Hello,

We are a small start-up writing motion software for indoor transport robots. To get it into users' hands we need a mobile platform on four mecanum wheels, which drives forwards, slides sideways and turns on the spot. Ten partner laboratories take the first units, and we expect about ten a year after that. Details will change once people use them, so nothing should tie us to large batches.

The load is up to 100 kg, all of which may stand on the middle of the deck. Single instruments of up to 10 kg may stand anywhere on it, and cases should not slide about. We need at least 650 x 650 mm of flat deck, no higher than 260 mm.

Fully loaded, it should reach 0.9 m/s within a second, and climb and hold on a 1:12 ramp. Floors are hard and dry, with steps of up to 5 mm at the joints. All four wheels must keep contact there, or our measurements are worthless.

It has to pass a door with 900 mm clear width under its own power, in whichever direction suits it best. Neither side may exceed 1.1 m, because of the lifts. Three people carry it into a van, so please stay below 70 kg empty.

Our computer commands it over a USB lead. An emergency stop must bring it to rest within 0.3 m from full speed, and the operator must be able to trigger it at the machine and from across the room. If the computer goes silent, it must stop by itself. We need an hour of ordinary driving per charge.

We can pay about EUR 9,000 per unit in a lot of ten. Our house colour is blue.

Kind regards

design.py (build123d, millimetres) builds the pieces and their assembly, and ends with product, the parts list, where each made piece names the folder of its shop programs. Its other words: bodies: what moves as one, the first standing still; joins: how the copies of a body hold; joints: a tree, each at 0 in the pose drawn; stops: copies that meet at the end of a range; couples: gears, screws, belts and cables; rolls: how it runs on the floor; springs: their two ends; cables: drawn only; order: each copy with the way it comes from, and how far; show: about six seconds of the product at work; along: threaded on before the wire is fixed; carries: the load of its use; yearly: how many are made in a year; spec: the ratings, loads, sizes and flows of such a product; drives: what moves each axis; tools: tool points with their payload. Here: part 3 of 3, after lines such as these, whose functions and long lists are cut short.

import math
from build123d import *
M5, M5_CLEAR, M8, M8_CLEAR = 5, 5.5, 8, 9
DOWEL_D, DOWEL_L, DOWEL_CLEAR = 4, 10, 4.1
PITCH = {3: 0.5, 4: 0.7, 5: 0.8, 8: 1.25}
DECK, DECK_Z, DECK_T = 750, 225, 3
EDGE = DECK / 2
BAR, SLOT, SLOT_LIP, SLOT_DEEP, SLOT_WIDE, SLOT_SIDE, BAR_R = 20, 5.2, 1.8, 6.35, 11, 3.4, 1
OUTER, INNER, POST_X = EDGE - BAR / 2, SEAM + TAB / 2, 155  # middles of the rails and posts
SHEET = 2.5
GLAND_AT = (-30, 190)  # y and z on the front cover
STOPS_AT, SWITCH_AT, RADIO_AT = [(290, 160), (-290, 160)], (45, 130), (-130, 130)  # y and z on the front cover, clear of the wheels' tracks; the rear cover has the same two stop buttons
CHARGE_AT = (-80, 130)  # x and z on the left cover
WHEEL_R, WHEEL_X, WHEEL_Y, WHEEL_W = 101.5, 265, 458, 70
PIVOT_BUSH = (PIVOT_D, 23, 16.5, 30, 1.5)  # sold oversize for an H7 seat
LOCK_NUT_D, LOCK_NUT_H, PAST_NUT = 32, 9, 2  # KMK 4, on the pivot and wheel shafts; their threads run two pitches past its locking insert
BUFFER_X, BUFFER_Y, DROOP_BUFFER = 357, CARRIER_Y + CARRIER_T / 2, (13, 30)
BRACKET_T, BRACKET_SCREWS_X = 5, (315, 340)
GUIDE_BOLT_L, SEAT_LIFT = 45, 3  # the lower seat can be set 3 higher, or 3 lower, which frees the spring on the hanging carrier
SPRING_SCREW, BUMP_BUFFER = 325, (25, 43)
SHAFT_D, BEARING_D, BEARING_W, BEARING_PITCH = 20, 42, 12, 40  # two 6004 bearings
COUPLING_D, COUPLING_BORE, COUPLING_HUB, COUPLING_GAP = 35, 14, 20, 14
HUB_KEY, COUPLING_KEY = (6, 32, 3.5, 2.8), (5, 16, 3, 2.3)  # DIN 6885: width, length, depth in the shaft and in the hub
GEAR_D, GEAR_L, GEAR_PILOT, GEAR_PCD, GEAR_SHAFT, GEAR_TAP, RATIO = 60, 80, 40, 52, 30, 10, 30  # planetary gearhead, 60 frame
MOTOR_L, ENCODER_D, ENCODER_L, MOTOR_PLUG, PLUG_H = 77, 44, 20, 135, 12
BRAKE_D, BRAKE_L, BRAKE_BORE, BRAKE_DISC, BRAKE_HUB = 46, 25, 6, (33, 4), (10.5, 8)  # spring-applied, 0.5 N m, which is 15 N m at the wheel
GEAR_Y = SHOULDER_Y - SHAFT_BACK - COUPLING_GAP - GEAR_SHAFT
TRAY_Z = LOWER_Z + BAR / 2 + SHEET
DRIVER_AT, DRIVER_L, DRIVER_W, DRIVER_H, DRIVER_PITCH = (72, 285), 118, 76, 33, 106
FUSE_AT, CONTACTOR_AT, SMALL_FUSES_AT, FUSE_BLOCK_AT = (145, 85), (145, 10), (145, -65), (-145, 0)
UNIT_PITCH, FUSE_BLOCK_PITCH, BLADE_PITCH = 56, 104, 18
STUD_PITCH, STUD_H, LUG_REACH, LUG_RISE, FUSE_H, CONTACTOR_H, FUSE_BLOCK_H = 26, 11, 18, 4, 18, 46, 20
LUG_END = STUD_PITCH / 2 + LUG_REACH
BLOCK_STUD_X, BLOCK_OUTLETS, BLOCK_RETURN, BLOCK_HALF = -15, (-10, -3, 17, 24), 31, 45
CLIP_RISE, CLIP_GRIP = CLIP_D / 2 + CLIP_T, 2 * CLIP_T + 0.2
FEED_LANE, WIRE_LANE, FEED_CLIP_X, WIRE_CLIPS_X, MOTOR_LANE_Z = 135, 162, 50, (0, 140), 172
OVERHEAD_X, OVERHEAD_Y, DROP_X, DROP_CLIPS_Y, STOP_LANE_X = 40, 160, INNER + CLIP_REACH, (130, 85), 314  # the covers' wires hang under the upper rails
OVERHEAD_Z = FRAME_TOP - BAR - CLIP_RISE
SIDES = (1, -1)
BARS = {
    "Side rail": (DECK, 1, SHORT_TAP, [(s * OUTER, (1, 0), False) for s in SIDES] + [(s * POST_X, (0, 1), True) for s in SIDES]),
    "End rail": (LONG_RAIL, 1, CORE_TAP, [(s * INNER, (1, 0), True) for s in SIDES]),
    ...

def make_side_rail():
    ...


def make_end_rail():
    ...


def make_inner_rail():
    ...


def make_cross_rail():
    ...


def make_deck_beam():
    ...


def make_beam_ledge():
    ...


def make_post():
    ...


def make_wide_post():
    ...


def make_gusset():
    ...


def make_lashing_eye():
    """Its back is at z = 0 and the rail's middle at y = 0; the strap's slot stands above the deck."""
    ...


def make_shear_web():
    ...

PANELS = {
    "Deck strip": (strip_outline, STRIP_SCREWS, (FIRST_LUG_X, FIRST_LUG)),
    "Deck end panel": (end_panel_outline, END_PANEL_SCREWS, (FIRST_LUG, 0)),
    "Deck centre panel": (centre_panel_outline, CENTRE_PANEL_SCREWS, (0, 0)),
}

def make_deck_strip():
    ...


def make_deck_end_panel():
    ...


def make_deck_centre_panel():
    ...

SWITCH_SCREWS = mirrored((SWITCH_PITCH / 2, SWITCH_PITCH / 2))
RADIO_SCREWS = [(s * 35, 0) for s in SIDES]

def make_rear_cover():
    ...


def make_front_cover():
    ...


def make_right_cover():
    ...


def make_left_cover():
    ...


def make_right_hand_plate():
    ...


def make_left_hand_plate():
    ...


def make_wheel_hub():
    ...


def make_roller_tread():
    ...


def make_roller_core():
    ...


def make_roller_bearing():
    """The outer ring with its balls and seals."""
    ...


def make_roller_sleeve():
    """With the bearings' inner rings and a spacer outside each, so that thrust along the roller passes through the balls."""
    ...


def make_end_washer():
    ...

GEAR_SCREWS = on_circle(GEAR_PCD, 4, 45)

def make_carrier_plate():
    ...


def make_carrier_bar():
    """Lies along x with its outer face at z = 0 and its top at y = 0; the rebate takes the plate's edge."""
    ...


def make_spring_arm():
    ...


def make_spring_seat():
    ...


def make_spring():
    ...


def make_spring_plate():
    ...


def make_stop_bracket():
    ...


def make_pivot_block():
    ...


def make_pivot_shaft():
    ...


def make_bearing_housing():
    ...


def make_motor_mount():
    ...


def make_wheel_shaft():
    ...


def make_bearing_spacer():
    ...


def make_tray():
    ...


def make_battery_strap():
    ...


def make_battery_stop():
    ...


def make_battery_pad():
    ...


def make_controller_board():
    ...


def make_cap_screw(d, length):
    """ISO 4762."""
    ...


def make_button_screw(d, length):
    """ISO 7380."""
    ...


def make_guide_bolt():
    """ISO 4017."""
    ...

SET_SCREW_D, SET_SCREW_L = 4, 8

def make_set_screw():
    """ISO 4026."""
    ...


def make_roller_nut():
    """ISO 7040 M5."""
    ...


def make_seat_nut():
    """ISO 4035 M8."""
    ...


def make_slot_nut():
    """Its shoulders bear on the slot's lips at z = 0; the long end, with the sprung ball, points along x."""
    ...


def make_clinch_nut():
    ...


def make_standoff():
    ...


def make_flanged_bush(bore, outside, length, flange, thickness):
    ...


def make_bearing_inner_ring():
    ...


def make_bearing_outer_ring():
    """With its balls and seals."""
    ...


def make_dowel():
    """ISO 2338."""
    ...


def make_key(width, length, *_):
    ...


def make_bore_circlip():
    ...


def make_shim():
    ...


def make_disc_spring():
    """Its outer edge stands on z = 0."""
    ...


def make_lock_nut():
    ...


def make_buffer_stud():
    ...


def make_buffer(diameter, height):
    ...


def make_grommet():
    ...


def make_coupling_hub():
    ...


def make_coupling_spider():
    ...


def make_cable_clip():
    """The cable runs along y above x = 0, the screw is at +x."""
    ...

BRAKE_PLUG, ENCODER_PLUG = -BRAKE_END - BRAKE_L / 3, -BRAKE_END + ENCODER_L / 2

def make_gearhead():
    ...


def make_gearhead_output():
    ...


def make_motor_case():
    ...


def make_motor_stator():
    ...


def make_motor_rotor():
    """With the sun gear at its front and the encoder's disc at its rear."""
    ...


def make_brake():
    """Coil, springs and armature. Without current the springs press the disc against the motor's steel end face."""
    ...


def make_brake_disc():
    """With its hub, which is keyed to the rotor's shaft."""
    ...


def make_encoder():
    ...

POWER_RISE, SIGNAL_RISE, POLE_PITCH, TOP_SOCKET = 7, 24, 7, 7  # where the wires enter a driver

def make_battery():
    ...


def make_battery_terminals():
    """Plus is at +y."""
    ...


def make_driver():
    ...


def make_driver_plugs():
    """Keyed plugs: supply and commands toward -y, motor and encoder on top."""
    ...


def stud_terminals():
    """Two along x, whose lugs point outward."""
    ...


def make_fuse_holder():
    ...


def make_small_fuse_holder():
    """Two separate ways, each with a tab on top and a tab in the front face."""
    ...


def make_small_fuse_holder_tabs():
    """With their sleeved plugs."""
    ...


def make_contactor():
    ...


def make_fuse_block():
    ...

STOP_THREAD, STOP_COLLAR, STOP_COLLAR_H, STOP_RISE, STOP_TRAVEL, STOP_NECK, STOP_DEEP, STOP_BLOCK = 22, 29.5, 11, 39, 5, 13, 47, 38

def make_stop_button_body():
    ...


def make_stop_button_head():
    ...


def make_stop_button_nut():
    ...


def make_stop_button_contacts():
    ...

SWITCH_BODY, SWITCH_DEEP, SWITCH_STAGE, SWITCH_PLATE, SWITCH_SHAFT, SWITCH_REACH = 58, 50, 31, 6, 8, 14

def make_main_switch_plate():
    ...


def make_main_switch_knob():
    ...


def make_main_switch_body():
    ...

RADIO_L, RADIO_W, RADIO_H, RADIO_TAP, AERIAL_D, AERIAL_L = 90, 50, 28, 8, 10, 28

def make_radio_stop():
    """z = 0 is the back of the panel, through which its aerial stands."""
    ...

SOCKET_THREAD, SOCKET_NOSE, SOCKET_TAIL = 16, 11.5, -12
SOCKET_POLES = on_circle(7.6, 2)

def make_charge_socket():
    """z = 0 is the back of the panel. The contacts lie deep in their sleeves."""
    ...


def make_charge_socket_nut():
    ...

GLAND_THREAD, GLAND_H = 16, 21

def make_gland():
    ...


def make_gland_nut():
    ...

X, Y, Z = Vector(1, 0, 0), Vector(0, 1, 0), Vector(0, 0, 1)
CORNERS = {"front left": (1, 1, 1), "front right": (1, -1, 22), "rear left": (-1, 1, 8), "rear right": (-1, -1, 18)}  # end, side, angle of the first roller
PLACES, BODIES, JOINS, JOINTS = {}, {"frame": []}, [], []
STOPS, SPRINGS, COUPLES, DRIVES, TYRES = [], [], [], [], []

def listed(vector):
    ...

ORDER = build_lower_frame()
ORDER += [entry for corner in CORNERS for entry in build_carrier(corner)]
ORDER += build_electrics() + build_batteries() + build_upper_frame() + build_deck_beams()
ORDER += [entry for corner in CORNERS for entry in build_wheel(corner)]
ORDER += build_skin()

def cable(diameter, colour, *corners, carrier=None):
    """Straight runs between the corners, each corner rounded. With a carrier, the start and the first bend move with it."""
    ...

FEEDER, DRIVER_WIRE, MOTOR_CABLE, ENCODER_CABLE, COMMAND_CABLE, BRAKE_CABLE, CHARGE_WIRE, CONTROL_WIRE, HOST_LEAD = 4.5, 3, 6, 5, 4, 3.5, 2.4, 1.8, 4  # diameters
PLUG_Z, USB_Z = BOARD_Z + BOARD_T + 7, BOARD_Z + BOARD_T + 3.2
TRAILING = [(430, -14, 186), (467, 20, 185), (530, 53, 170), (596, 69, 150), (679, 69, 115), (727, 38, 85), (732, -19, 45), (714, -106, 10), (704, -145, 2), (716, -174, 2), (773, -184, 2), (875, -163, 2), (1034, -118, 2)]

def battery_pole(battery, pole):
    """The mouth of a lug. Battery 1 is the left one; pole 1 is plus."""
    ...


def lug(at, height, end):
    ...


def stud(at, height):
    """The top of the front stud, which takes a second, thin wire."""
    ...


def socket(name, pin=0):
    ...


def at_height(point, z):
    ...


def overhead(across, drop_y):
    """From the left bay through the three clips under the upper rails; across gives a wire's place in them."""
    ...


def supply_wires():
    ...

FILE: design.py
def small_circuits():
    """The charge socket and the controller's supply, each through its own small fuse. The controller's return comes from the drivers' return bus."""
    wires, outlets = [], []
    for side, source, z in ((-1, stud(FUSE_AT, FUSE_H), 147), (1, stud(CONTACTOR_AT, CONTACTOR_H), 135)):
        at = (SMALL_FUSES_AT[0], SMALL_FUSES_AT[1] + side * BLADE_PITCH / 2)
        inlet = stud(at, FUSE_H)
        wires.append(cable(DRIVER_WIRE, "red", source, at_height(source, z), at_height(inlet, z), inlet))
        outlets.append(at_height(lug(at, FUSE_H, 1), TRAY_Z + FUSE_H / 2))
    charge, logic = outlets
    pole = battery_pole(-1, -1) + Vector(-LUG_REACH, 0, STUD_H - LUG_RISE)
    plus, minus = overhead(2, charge.Y), overhead(-2, pole.Y)
    for colour, (x, _), way, rest in zip(("red", "black"), SOCKET_POLES, (plus, minus), ([at_height(plus[-1], charge.Z), charge], [at_height(pole, OVERHEAD_Z), pole])):
        tail = Vector(CHARGE_AT[0] + x, EDGE + SOCKET_TAIL, CHARGE_AT[1])
        wires.append(cable(CHARGE_WIRE, colour, tail, tail - Y * 25, (way[0].X - 50, 290 + x, OVERHEAD_Z), *way, *rest))
    bus = Vector(FUSE_BLOCK_AT[0] + BLOCK_RETURN, -BLOCK_HALF, TRAY_Z + POWER_RISE)
    lane = Vector(0, 4 - FEED_LANE, bus.Z)
    return wires + [
        cable(CONTROL_WIRE, "red", logic, logic + X * 14, at_height(logic + X * 14, 150), at_height(socket("J1", -1) - Y * 40, 150), socket("J1", -1) + Z * 40, socket("J1", -1)),
        cable(CONTROL_WIRE, "black", bus, lane + X * bus.X, lane + X * 100, (195, -65, 143), at_height(socket("J1", 1) - Y * 42, 143), socket("J1", 1) + Z * 36, socket("J1", 1))]


def button_wires(side, name):
    """The front, side and rear button of one side, in series. Their wires pass the webs through the grommets, above the motor cables."""
    (y, z), tip, lane = STOPS_AT[0], EDGE + SHEET - STOP_DEEP, MOTOR_LANE_Z + 8
    high, low, outer, inner = z + 13, z - 13, DRIVER_AT[1] + 2, DRIVER_AT[1] - 2

    def run(points, rest=()):
        return cable(CONTROL_WIRE, "yellow", *[(px, side * py, pz) for px, py, pz in points], *rest)

    def to_board(pin):
        clip, along = Vector(STOP_LANE_X + 2 * pin, side * INNER, OVERHEAD_Z), Y * (20 * side)
        return [clip + along, clip - along, socket(name, pin) + Z * 60, socket(name, pin)]

    return [run([(tip, y, high), (STOP_LANE_X + 2, y, high)], to_board(1)),
            run([(tip, y, low), (300, y, low), (280, outer, lane), (30, outer, lane), (0, 310, high), (0, tip, high)]),
            run([(0, tip, low), (0, 310, low), (-30, outer, lane), (-280, outer, lane), (-300, y, low), (-tip, y, low)]),
            run([(-tip, y, high), (-316, y, high), (-296, inner, lane), (STOP_LANE_X - 2, inner, lane)], to_board(-1))]


def stop_circuit():
    """The six buttons, the contactor's coil and the radio stop."""
    wires = [*button_wires(1, "J8"), *button_wires(-1, "J6")]
    for pin in SIDES:
        coil = Vector(CONTACTOR_AT[0] + LUG_END, CONTACTOR_AT[1] - pin * 3, TRAY_Z + 24)
        wires.append(cable(CONTROL_WIRE, "blue", socket("J7", pin), at_height(socket("J7", pin), 115 + 2 * pin), (200 - 2 * pin, -20 - 3 * pin, 115 + 2 * pin), coil + X * 18, coil))
    radio, board = Vector(EDGE - RADIO_H / 2, RADIO_AT[0] + RADIO_L / 2 + PLUG_H, RADIO_AT[1]), socket("J9")
    return wires + [cable(COMMAND_CABLE, "grey", radio, radio + Y * 18, board + Z * 40, board)]


def brake_cable(corner):
    """It rises from the brake in a slack loop. A rear one runs forward beside a feeder."""
    sx, sy, _ = CORNERS[corner]
    board = socket({"front left": "J10", "rear left": "J11", "rear right": "J12", "front right": "J13"}[corner])
    plug = Vector(sx * WHEEL_X, sy * (GEAR_Y - BRAKE_PLUG), WHEEL_R + BRAKE_D / 2 + PLUG_H)
    top, lane = plug + Z * 20, Vector(0, sy * (FEED_LANE + 4), TRAY_Z + CLIP_RISE + 2)
    way = [(board.X, top.Y, top.Z)] if sx > 0 else [top + X * 65, lane - X * 80, lane + X * 150, (200, sy * 105, 105)]
    return cable(BRAKE_CABLE, "orange", plug, top, *way, board + Z * 28, board, carrier=corner + " carrier")


def drive_cables(corner):
    sx, sy, _ = CORNERS[corner]
    front, carrier, cables = sx > 0, corner + " carrier", []

    def at(x, y, z):
        return Vector(x, sy * y, z)

    plug_x, plug_y, low, high = sx * DRIVER_AT[0], DRIVER_AT[1] - DRIVER_W / 2 - PLUG_H, TRAY_Z + POWER_RISE, TRAY_Z + SIGNAL_RISE
    for colour, pole, outlet in zip(("red", "black"), SIDES, BLOCK_OUTLETS[2:] if front else BLOCK_OUTLETS[:2]):
        start, lane, end = FUSE_BLOCK_AT[0] + outlet, WIRE_LANE + (0 if front else 2 * POLE_PITCH) + pole * POLE_PITCH / 2, plug_x - pole * POLE_PITCH / 2
        cables.append(cable(DRIVER_WIRE, colour, at(start, BLOCK_HALF, low), at(start, lane, low), at(end, lane, low), at(end, plug_y, low)))
    board = socket({"front left": "J2", "rear left": "J3", "rear right": "J4", "front right": "J5"}[corner])
    lane, z = WIRE_LANE + 3 * sx, TRAY_Z + CLIP_RISE + 4
    cables.append(cable(COMMAND_CABLE, "grey", board, board + Z * (24 - 5 * sx), at(board.X - 12 + 5 * sx, lane, z), at(plug_x, lane, z), at(plug_x, plug_y - 30, high), at(plug_x, plug_y, high)))
    for diameter, colour, behind, rise, side in ((MOTOR_CABLE, "black", MOTOR_PLUG, GEAR_D / 2, 1), (ENCODER_CABLE, "grey", ENCODER_PLUG, ENCODER_D / 2, -1)):
        plug, clip_x = at(sx * WHEEL_X, GEAR_Y - behind, WHEEL_R + rise + PLUG_H), sx * (POST_X + BAR / 2 + CLIP_RISE + 3.2 * side)
        driver = at(plug_x, DRIVER_AT[1] + side * TOP_SOCKET, TRAY_Z + DRIVER_H + PLUG_H)
        cables.append(cable(diameter, colour, plug, at_height(plug, MOTOR_LANE_Z), (clip_x, plug.Y, MOTOR_LANE_Z), (clip_x, driver.Y, MOTOR_LANE_Z), at_height(driver, MOTOR_LANE_Z), driver, carrier=carrier))
    return cables + [brake_cable(corner)]


def host_lead():
    """From the controller through the gland, then in a loose loop to the floor."""
    usb, gland = at_height(socket("USB"), USB_Z), Vector(EDGE + SHEET + GLAND_H, *GLAND_AT)
    lead = cable(HOST_LEAD, "white", usb, usb + X * 26, gland - X * 48, gland)
    points = [gland, *map(Vector, TRAILING)]
    for before, point, after in zip(points, points[1:], points[2:] + points[-1:]):
        way = after - before
        lead["through"].append(["frame", listed(point), listed((way if point.Z > HOST_LEAD else at_height(way, 0)).normalized())])
    return lead


def placed(piece, shape):
    return [place * shape for place in PLACES[piece]]


if __name__ == "__main__":
    assembly = Compound(children=[
        *placed("Side rail", make_side_rail()),  # Side rail
        *placed("End rail", make_end_rail()),  # End rail
        *placed("Inner rail", make_inner_rail()),  # Inner rail
        *placed("Cross rail", make_cross_rail()),  # Cross rail
        *placed("Deck beam", make_deck_beam()),  # Deck beam
        *placed("Beam ledge", make_beam_ledge()),  # Beam ledge
        *placed("Post", make_post()),  # Post
        *placed("Wide post", make_wide_post()),  # Wide post
        *placed("Gusset", make_gusset()),  # Gusset
        *placed("Lashing eye", make_lashing_eye()),  # Lashing eye
        *placed("Shear web", make_shear_web()),  # Shear web
        *placed("Tray", make_tray()),  # Tray
        *placed("Deck strip", make_deck_strip()),  # Deck strip
        *placed("Deck end panel", make_deck_end_panel()),  # Deck end panel
        *placed("Deck centre panel", make_deck_centre_panel()),  # Deck centre panel
        *placed("Front cover", make_front_cover()),  # Front cover
        *placed("Rear cover", make_rear_cover()),  # Rear cover
        *placed("Left cover", make_left_cover()),  # Left cover
        *placed("Right cover", make_right_cover()),  # Right cover
        *placed("Pivot block", make_pivot_block()),  # Pivot block
        *placed("Pivot shaft", make_pivot_shaft()),  # Pivot shaft
        *placed("Carrier plate", make_carrier_plate()),  # Carrier plate
        *placed("Carrier bar", make_carrier_bar()),  # Carrier bar
        *placed("Spring arm", make_spring_arm()),  # Spring arm
        *placed("Spring seat", make_spring_seat()),  # Spring seat
        *placed("Spring", make_spring()),  # Spring
        *placed("Spring plate", make_spring_plate()),  # Spring plate
        *placed("Stop bracket", make_stop_bracket()),  # Stop bracket
        *placed("Bearing housing", make_bearing_housing()),  # Bearing housing
        *placed("Motor mount", make_motor_mount()),  # Motor mount
        *placed("Wheel shaft", make_wheel_shaft()),  # Wheel shaft
        *placed("Bearing spacer", make_bearing_spacer()),  # Bearing spacer
        *placed("Wheel hub", make_wheel_hub()),  # Wheel hub
        *placed("Right hand plate", make_right_hand_plate()),  # Right hand plate
        *placed("Left hand plate", make_left_hand_plate()),  # Left hand plate
        *placed("Roller tread", make_roller_tread()),  # Roller tread
        *placed("Roller core", make_roller_core()),  # Roller core
        *placed("Roller bearing", make_roller_bearing()),  # Roller bearing
        *placed("Roller sleeve", make_roller_sleeve()),  # Roller sleeve
        *placed("End washer", make_end_washer()),  # End washer
        *placed("Battery strap", make_battery_strap()),  # Battery strap
        *placed("Battery stop", make_battery_stop()),  # Battery stop
        *placed("Battery pad", make_battery_pad()),  # Battery pad
        *placed("Controller board", make_controller_board()),  # Controller board
        *placed("Gearhead", make_gearhead()),  # Gearhead
        *placed("Gearhead output", make_gearhead_output()),  # Gearhead output
        *placed("Motor case", make_motor_case()),  # Motor case
        *placed("Motor stator", make_motor_stator()),  # Motor stator
        *placed("Motor rotor", make_motor_rotor()),  # Motor rotor
        *placed("Brake", make_brake()),  # Brake
        *placed("Brake disc", make_brake_disc()),  # Brake disc
        *placed("Encoder", make_encoder()),  # Encoder
        *placed("Coupling hub", make_coupling_hub()),  # Coupling hub
        *placed("Coupling spider", make_coupling_spider()),  # Coupling spider
        *placed("Bearing inner ring", make_bearing_inner_ring()),  # Bearing inner ring
        *placed("Bearing outer ring", make_bearing_outer_ring()),  # Bearing outer ring
        *placed("Bore circlip", make_bore_circlip()),  # Bore circlip
        *placed("Pivot shim", make_shim()),  # Pivot shim
        *placed("Disc spring", make_disc_spring()),  # Disc spring
        *placed("Shaft nut", make_lock_nut()),  # Shaft nut
        *placed("Hub key", make_key(*HUB_KEY)),  # Hub key
        *placed("Coupling key", make_key(*COUPLING_KEY)),  # Coupling key
        *placed("Dowel", make_dowel()),  # Dowel
        *placed("Pivot bush", make_flanged_bush(*PIVOT_BUSH)),  # Pivot bush
        *placed("Droop buffer", make_buffer(*DROOP_BUFFER)),  # Droop buffer
        *placed("Droop buffer stud", make_buffer_stud()),  # Droop buffer stud
        *placed("Bump buffer", make_buffer(*BUMP_BUFFER)),  # Bump buffer
        *placed("Bump buffer stud", make_buffer_stud()),  # Bump buffer stud
        *placed("Battery", make_battery()),  # Battery
        *placed("Battery terminals", make_battery_terminals()),  # Battery terminals
        *placed("Driver", make_driver()),  # Driver
        *placed("Driver plugs", make_driver_plugs()),  # Driver plugs
        *placed("Fuse holder", make_fuse_holder()),  # Fuse holder
        *placed("Fuse holder studs", stud_terminals()),  # Fuse holder studs
        *placed("Small fuse holder", make_small_fuse_holder()),  # Small fuse holder
        *placed("Small fuse holder tabs", make_small_fuse_holder_tabs()),  # Small fuse holder tabs
        *placed("Contactor", make_contactor()),  # Contactor
        *placed("Contactor studs", stud_terminals()),  # Contactor studs
        *placed("Fuse block", make_fuse_block()),  # Fuse block
        *placed("Fuse block studs", stud_terminals()),  # Fuse block studs
        *placed("Stop button body", make_stop_button_body()),  # Stop button body
        *placed("Stop button head", make_stop_button_head()),  # Stop button head
        *placed("Stop button nut", make_stop_button_nut()),  # Stop button nut
        *placed("Stop button contacts", make_stop_button_contacts()),  # Stop button contacts
        *placed("Main switch plate", make_main_switch_plate()),  # Main switch plate
        *placed("Main switch knob", make_main_switch_knob()),  # Main switch knob
        *placed("Main switch body", make_main_switch_body()),  # Main switch body
        *placed("Radio stop", make_radio_stop()),  # Radio stop
        *placed("Charge socket", make_charge_socket()),  # Charge socket
        *placed("Charge socket nut", make_charge_socket_nut()),  # Charge socket nut
        *placed("Gland", make_gland()),  # Gland
        *placed("Gland nut", make_gland_nut()),  # Gland nut
        *placed("Grommet", make_grommet()),  # Grommet
        *placed("Cable clip", make_cable_clip()),  # Cable clip
        *placed("Roller bolt", make_cap_screw(5, 80)),  # Roller bolt
        *placed("Roller nut", make_roller_nut()),  # Roller nut
        *placed("Guide bolt", make_guide_bolt()),  # Guide bolt
        *placed("Seat nut", make_seat_nut()),  # Seat nut
        *placed("Slot nut", make_slot_nut()),  # Slot nut
        *placed("Clinch nut", make_clinch_nut()),  # Clinch nut
        *placed("Standoff", make_standoff()),  # Standoff
        *placed("Set screw", make_set_screw()),  # Set screw
        *placed("Cap screw M3x6", make_cap_screw(3, 6)),  # Cap screw M3x6
        *placed("Cap screw M5x16", make_cap_screw(5, 16)),  # Cap screw M5x16
        *placed("Cap screw M5x20", make_cap_screw(5, 20)),  # Cap screw M5x20
        *placed("Cap screw M5x25", make_cap_screw(5, 25)),  # Cap screw M5x25
        *placed("Cap screw M5x30", make_cap_screw(5, 30)),  # Cap screw M5x30
        *placed("Cap screw M5x35", make_cap_screw(5, 35)),  # Cap screw M5x35
        *placed("Button screw M4x16", make_button_screw(4, 16)),  # Button screw M4x16
        *placed("Button screw M5x8", make_button_screw(5, 8)),  # Button screw M5x8
        *placed("Button screw M5x10", make_button_screw(5, 10)),  # Button screw M5x10
        *placed("Button screw M5x12", make_button_screw(5, 12)),  # Button screw M5x12
        *placed("Button screw M5x35", make_button_screw(5, 35)),  # Button screw M5x35

        *placed("Button screw M8x20", make_button_screw(8, 20)),  # Button screw M8x20
    ])


def bought(name, material, finish, grams, *threads):
    return {"bought": name, "material": material, "finish": finish, "grams": grams, **({"threads": list(threads)} if threads else {})}


def sprung(end, angle):
    return {f"{end} {side} carrier": angle for side in ("left", "right")}


def thread(male, diameter, pitch, start, end):
    return {"male": male, "d": diameter, "pitch": pitch, "from": list(start), "to": list(end)}


SHEET_ALLOY, BAR_ALLOY, STAINLESS, STEEL = "aluminium 5052-H32", "aluminium 6061-T6", "stainless steel 304", "mild steel S235"
BLUE, DARK, BLACK, BRIGHT = "#17478f paint", "dark grey anodised aluminium", "black plastic", "stainless steel"
GEAR_MOTOR = "brushless gear motor 24 V 100 W, planetary gearbox 30:1, 60 frame, with spring-applied brake 0.5 N m 7 W, encoder 1024 and Hall sensors"
ROLLER = "mecanum wheel roller 25 x 59, polyurethane, on two sealed ball bearings 688, sleeve 66 long for M5, 50 kg"
DRIVER = "brushless motor driver 24 V, 8 A continuous, 15 A peak, speed loop with encoder input, opto-isolated command inputs and speed output"
BATTERY = "sealed lead traction battery 12 V 15 Ah, 151 x 98 x 95, M5 bolt terminals for 100 A"
RADIO_STOP = "radio emergency stop receiver 24 V 1 W, safety relay 6 A that opens on its hand transmitter's button or on loss of signal, stub aerial"
FUSE_HOLDER = "bolt-down fuse holder with 30 A fuse"
SMALL_FUSES = "blade fuse holder, 2 separate ways, with 5 A and 3 A fuses"
CONTACTOR = "DC contactor 50 A, coil 24 V 0.15 A"
FUSE_BLOCK = "distribution box, 4 fused ways of 15 A, with return bus"
STOP_BUTTON = "latching emergency stop button for a 22 mm hole, red mushroom head, 1 NC 10 A"
MAIN_SWITCH = "rotary main switch 50 A DC, off and on, square plate"
CHARGE_SOCKET = "round charge socket, 2 poles 7 A, sleeved female contacts, M16 x 1 barrel"
GLAND = "split nylon cable gland M16 x 1.5 for a lead with its plug on, closed on 4 mm"
DROOP_STOP, BUMP_STOP = [f"urethane buffer {d} x {h} with M5 stud" for d, h in (DROOP_BUFFER, BUMP_BUFFER)]
BUFFER_THREAD = thread(True, M5, PITCH[M5], (0, 0, 0), (0, 0, -BRACKET_T))

MADE = [(piece, "aluminium 6063-T6", "aluminium") for piece in BARS] + [(piece, SHEET_ALLOY, "aluminium") for piece in PANELS] + [
    ("Gusset", STAINLESS, "stainless steel"),
    ("Lashing eye", STAINLESS, "stainless steel"),
    ("Shear web", SHEET_ALLOY, "aluminium"),
    ("Beam ledge", SHEET_ALLOY, "aluminium"),
    ("Front cover", SHEET_ALLOY, BLUE),
    ("Rear cover", SHEET_ALLOY, BLUE),
    ("Left cover", SHEET_ALLOY, BLUE),
    ("Right cover", SHEET_ALLOY, BLUE),
    ("Right hand plate", STAINLESS, "stainless steel"),
    ("Left hand plate", STAINLESS, "stainless steel"),
    ("Wheel hub", BAR_ALLOY, "aluminium"),
    ("End washer", "structural steel S355", "zinc steel"),
    ("Carrier plate", BAR_ALLOY, DARK),
    ("Carrier bar", BAR_ALLOY, "aluminium"),
    ("Spring arm", BAR_ALLOY, "aluminium"),
    ("Spring seat", BAR_ALLOY, "aluminium"),
    ("Spring", "spring steel", "blackened steel"),
    ("Spring plate", SHEET_ALLOY, "aluminium"),
    ("Stop bracket", SHEET_ALLOY, "aluminium"),
    ("Pivot block", BAR_ALLOY, "aluminium"),
    ("Pivot shaft", "steel C45", "steel"),
    ("Bearing housing", BAR_ALLOY, DARK),
    ("Motor mount", BAR_ALLOY, DARK),
    ("Wheel shaft", "steel C45", "steel"),
    ("Bearing spacer", "steel C45", "steel"),
    ("Tray", SHEET_ALLOY, "aluminium"),
    ("Battery strap", SHEET_ALLOY, "aluminium"),
    ("Battery stop", SHEET_ALLOY, "aluminium"),
    ("Battery pad", "foam", "black foam"),
    ("Controller board", "FR4", "green plastic"),
]

BOUGHT = {
    **{f"Cap screw M{d}x{length}": {"bought": f"ISO4762 M{d}x{length}"} for d, length in ((3, 6), (5, 16), (5, 20), (5, 25), (5, 30), (5, 35))},
    **{f"Button screw M{d}x{length}": {"bought": f"ISO7380 M{d}x{length}", "finish": BRIGHT} for d, length in ((4, 16), (5, 8), (5, 10), (5, 12), (5, 35), (8, 20))},
    "Roller bolt": {"bought": "ISO4762 M5x80", "finish": BRIGHT},
    "Roller nut": {"bought": "ISO7040 M5", "finish": BRIGHT},
    "Guide bolt": {"bought": f"ISO4017 M8x{GUIDE_BOLT_L}"},
    "Seat nut": {"bought": "ISO4035 M8"},
    "Set screw": {"bought": "ISO4026 M4x8"},
    "Dowel": {"bought": f"ISO2338 {DOWEL_D}x{DOWEL_L}"},
    "Clinch nut": {"bought": "CLINCH M5"},
    "Standoff": {"bought": "STANDOFF M3x10"},
    "Bearing inner ring": {"bought": "BEARING 6004"},
    "Bearing outer ring": {"bought": "BEARING 6004"},
    "Slot nut": bought("T-slot nut for profile, slot 5, M5, drop-in with ball, steel", STEEL, "zinc steel", 2.2, thread(False, M5, PITCH[M5], (0, 0, 0.8), (0, 0, -3.7))),
    "Roller tread": bought(ROLLER, "TPU", "#4a3e3b rubber", 13),
    "Roller core": bought(ROLLER, BAR_ALLOY, "aluminium", 15),
    "Roller bearing": bought(ROLLER, "bearing steel 100Cr6", "steel", 2.6),
    "Roller sleeve": bought(ROLLER, "steel C45", "zinc steel", 19),
    "Pivot bush": bought("flanged plain bush 20 x 23 x 16.5, flange 30, plastic", "filled pa6 with solid lubricant", "dark grey plastic", 3.06),
    "Bore circlip": {**bought("bore circlip DIN 472 42 x 1.75, groove 44.5 x 1.85", "spring steel", "blackened steel", 5.4), "flexible": True},
    "Pivot shim": bought("shim ring 20 x 28 x 1, steel, DIN 988", "steel DC01", "steel", 2.4),
    "Disc spring": bought("disc spring DIN 2093 C, 40 x 20.4 x 1, 1020 N", "spring steel", "blackened steel", 7.3),
    "Hub key": bought("parallel key DIN6885 A 6 x 6 x 32, steel C45", "steel C45", "steel", 8.7),
    "Coupling key": bought("parallel key DIN6885 A 5 x 5 x 16, steel C45", "steel C45", "steel", 2.9),
    "Shaft nut": bought("self-locking slotted shaft nut M20 x 1, KMK 4", "steel C45", "steel", 30, thread(False, SHAFT_D, 1, (0, 0, 0), (0, 0, LOCK_NUT_H))),
    "Coupling hub": bought("jaw coupling hub, 35 across, bore 14 with keyway", "aluminium 7075-T6", "aluminium", 49, thread(False, SET_SCREW_D, PITCH[SET_SCREW_D], (COUPLING_D / 2, 0, -COUPLING_HUB / 2), (COUPLING_BORE / 2 + COUPLING_KEY[3], 0, -COUPLING_HUB / 2))),
    "Coupling spider": bought("spider for jaw coupling, 35 across, 98 Shore A", "TPU", "red plastic", 7),
    "Gearhead": bought(GEAR_MOTOR, "steel C45", "steel", 900, *[thread(False, M5, PITCH[M5], (x, y, 0), (x, y, -GEAR_TAP)) for x, y in GEAR_SCREWS]),
    "Gearhead output": bought(GEAR_MOTOR, "alloy steel 42CrMo4", "steel", 420),
    "Motor case": bought(GEAR_MOTOR, "aluminium A380", "black paint", 330),
    "Motor stator": bought(GEAR_MOTOR, "electrical steel M400-50A", "copper", 560),
    "Motor rotor": bought(GEAR_MOTOR, "steel C45", "steel", 250),
    "Brake": bought(GEAR_MOTOR, STEEL, "zinc steel", 177),
    "Brake disc": bought(GEAR_MOTOR, BAR_ALLOY, "black linings", 13),
    "Encoder": bought(GEAR_MOTOR, "PC", BLACK, 40),
    "Droop buffer": bought(DROOP_STOP, "TPU", "#a8281e rubber", 4.5),
    "Droop buffer stud": bought(DROOP_STOP, STEEL, "zinc steel", 1.7, BUFFER_THREAD),
    "Bump buffer": bought(BUMP_STOP, "TPU", "#a8281e rubber", 24),
    "Bump buffer stud": bought(BUMP_STOP, STEEL, "zinc steel", 1.7, BUFFER_THREAD),
    "Grommet": bought("rubber grommet, bore 28, for a 35 hole in 2.5 sheet", "rubber EPDM", "black rubber", 6),
    "Cable clip": bought("nylon P-clip 16 mm, 12 wide, M5, black", "PA6", BLACK, 1.64),
    "Battery": bought(BATTERY, "ABS", "dark grey plastic", 4400),
    "Battery terminals": bought(BATTERY, "brass C360", "brass", 18),
    "Driver": bought(DRIVER, "aluminium A380", "black paint", 270),
    "Driver plugs": bought(DRIVER, "PA6", "green plastic", 20),
    "Fuse holder": bought(FUSE_HOLDER, "PA6-GF30", BLACK, 30),
    "Fuse holder studs": bought(FUSE_HOLDER, "brass C360", "brass", 18),
    "Small fuse holder": bought(SMALL_FUSES, "PA6-GF30", BLACK, 32),
    "Small fuse holder tabs": bought(SMALL_FUSES, "brass C260", "brass", 6),
    "Contactor": bought(CONTACTOR, "PA6-GF30", BLACK, 180),
    "Contactor studs": bought(CONTACTOR, "brass C360", "brass", 18),
    "Fuse block": bought(FUSE_BLOCK, "PA6-GF30", BLACK, 150),
    "Fuse block studs": bought(FUSE_BLOCK, "brass C360", "brass", 18),
    "Stop button body": bought(STOP_BUTTON, "PA6", BLACK, 14, thread(True, STOP_THREAD, 1.5, (0, 0, 0), (0, 0, -STOP_NECK))),
    "Stop button head": bought(STOP_BUTTON, "PA6", "red plastic", 14),
    "Stop button nut": bought(STOP_BUTTON, "PA6", BLACK, 4, thread(False, STOP_THREAD, 1.5, (0, 0, -SHEET), (0, 0, -SHEET - 6))),
    "Stop button contacts": bought(STOP_BUTTON, "PA6", "dark grey plastic", 17),
    "Main switch plate": bought(MAIN_SWITCH, "PA6", BLACK, 20),
    "Main switch knob": bought(MAIN_SWITCH, "PA6", BLACK, 16),
    "Main switch body": bought(MAIN_SWITCH, "PA6", "dark grey plastic", 144, *[thread(False, 4, PITCH[4], (u, v, -SHEET), (u, v, -SWITCH_REACH)) for u, v in SWITCH_SCREWS]),
    "Radio stop": bought(RADIO_STOP, "PC", "dark grey plastic", 110, *[thread(False, M5, PITCH[M5], (u, v, 0), (u, v, -RADIO_TAP)) for u, v in RADIO_SCREWS]),
    "Charge socket": bought(CHARGE_SOCKET, "zinc", "nickel", 11, thread(True, SOCKET_THREAD, 1, (0, 0, 0), (0, 0, SOCKET_NOSE))),
    "Charge socket nut": bought(CHARGE_SOCKET, "zinc", "nickel", 1.2, thread(False, SOCKET_THREAD, 1, (0, 0, SHEET), (0, 0, SHEET + 2))),
    "Gland": bought(GLAND, "PA6", "grey plastic", 7, thread(True, GLAND_THREAD, 1.5, (0, 0, 0), (0, 0, -8))),
    "Gland nut": bought(GLAND, "PA6", "grey plastic", 1.5, thread(False, GLAND_THREAD, 1.5, (0, 0, -SHEET), (0, 0, -SHEET - 5))),
}

CENTRE_PANEL = "Deck centre panel-1"
PAYLOAD = 100

product = {
    "name": "Mecanum wheeled mobile platform",
    "yearly": 10,
    "pieces": {**{piece: {"folder": piece.lower().replace(" ", "_"), "material": material, "finish": finish} for piece, material, finish in MADE}, **BOUGHT},
    "bodies": BODIES,
    "joins": JOINS,  # every screw on a wheel, a carrier or a pivot block is also set with medium threadlocker
    "joints": JOINTS,
    "stops": STOPS,
    "springs": SPRINGS,
    "couples": COUPLES,
    "drives": DRIVES,
    "rolls": {"along": [1, 0, 0], "wheels": TYRES},  # it also slides along y and spins on the spot, when its wheels turn against each other
    "tools": [{"on": CENTRE_PANEL, "at": [0, 0, DECK_Z], "payload_kg": PAYLOAD}],
    # Rails: 24 V traction, from two 12 V 15 Ah batteries in series through the 30 A fuse, the main switch and the contactor, on 6 mm2 feeders with bolted lugs
    #   (22 A rated, 44 A for a second); 24 V logic, 1.5 A, taken ahead of the contactor through a 3 A fuse to J1 of the controller board and back to the drivers' return bus;
    #   5 V 0.5 A from the board's converter.
    # Each motor (5.5 A rated, 11 A peak): its own 15 A fuse and a 2.5 mm2 pair to its driver, and a three-core cable from there.
    # Each encoder with the Hall sensors: a screened cable to the same driver, which feeds it with 5 V.
    # Each driver's commands: J2 to J5, to its optocouplers (5 V, 10 mA each), so the board's ground is no return for motor current.
    #   The four enable inputs share one line, which the board's third transistor feeds from the 5 V rail.
    # Each brake (0.29 A): a two-core cable to J10 to J13, switched by the board's second transistor; it also holds the robot when it stands.
    # The six stop buttons (three in a row on J6 and three on J8) and the radio stop's relay (J9, which also feeds it) lie in series with the contactor's coil (J7, 0.15 A) and the four brake coils.
    #   Each of them, a lost host or a lost supply cuts all four drives and lets the brakes close: 0.2 m to rest from full speed and load. There are no fans.
    #   The radio stop's hand transmitter stays with the operator and is not drawn
    # Each kind of lead has its own JST plug, and fits no socket of another kind: supply VH 2, contactor XA 2, brakes XH 2, stop buttons XH 3, radio stop XH 4, drivers XH 5.
    # The charge socket (3 A) reaches the batteries through a 5 A fuse and the 30 A fuse, also with the main switch off; both small fuses are fed by 2.5 mm2 wire.
    # The host commands the board over the white USB lead, which is drawn only as far as it trails on the floor
    "cables": [*supply_wires(), *small_circuits(), *stop_circuit(), *[lead for corner in CORNERS for lead in drive_cables(corner)], host_lead()],
    "order": ORDER,
    "show": [
        {"move": {"roll": 400}, "seconds": 1.2},
        {"move": {"roll": 500, **sprung("front", 10)}, "seconds": 0.5},
        {"move": {"roll": 600, **sprung("front", 0)}, "seconds": 0.5},
        {"move": {"roll": 930}, "seconds": 0.8},
        {"move": {"roll": 1030, **sprung("rear", 10)}, "seconds": 0.5},
        {"move": {"roll": 1130, **sprung("rear", 0)}, "seconds": 0.5},
        {"move": {"roll": 0}, "seconds": 2},
    ],
    "carries": [{"on": [CENTRE_PANEL], "newtons": round(PAYLOAD * 9.81)}],
    "spec": {"grams": 63000, "volts": 24, "watts": 560},
}
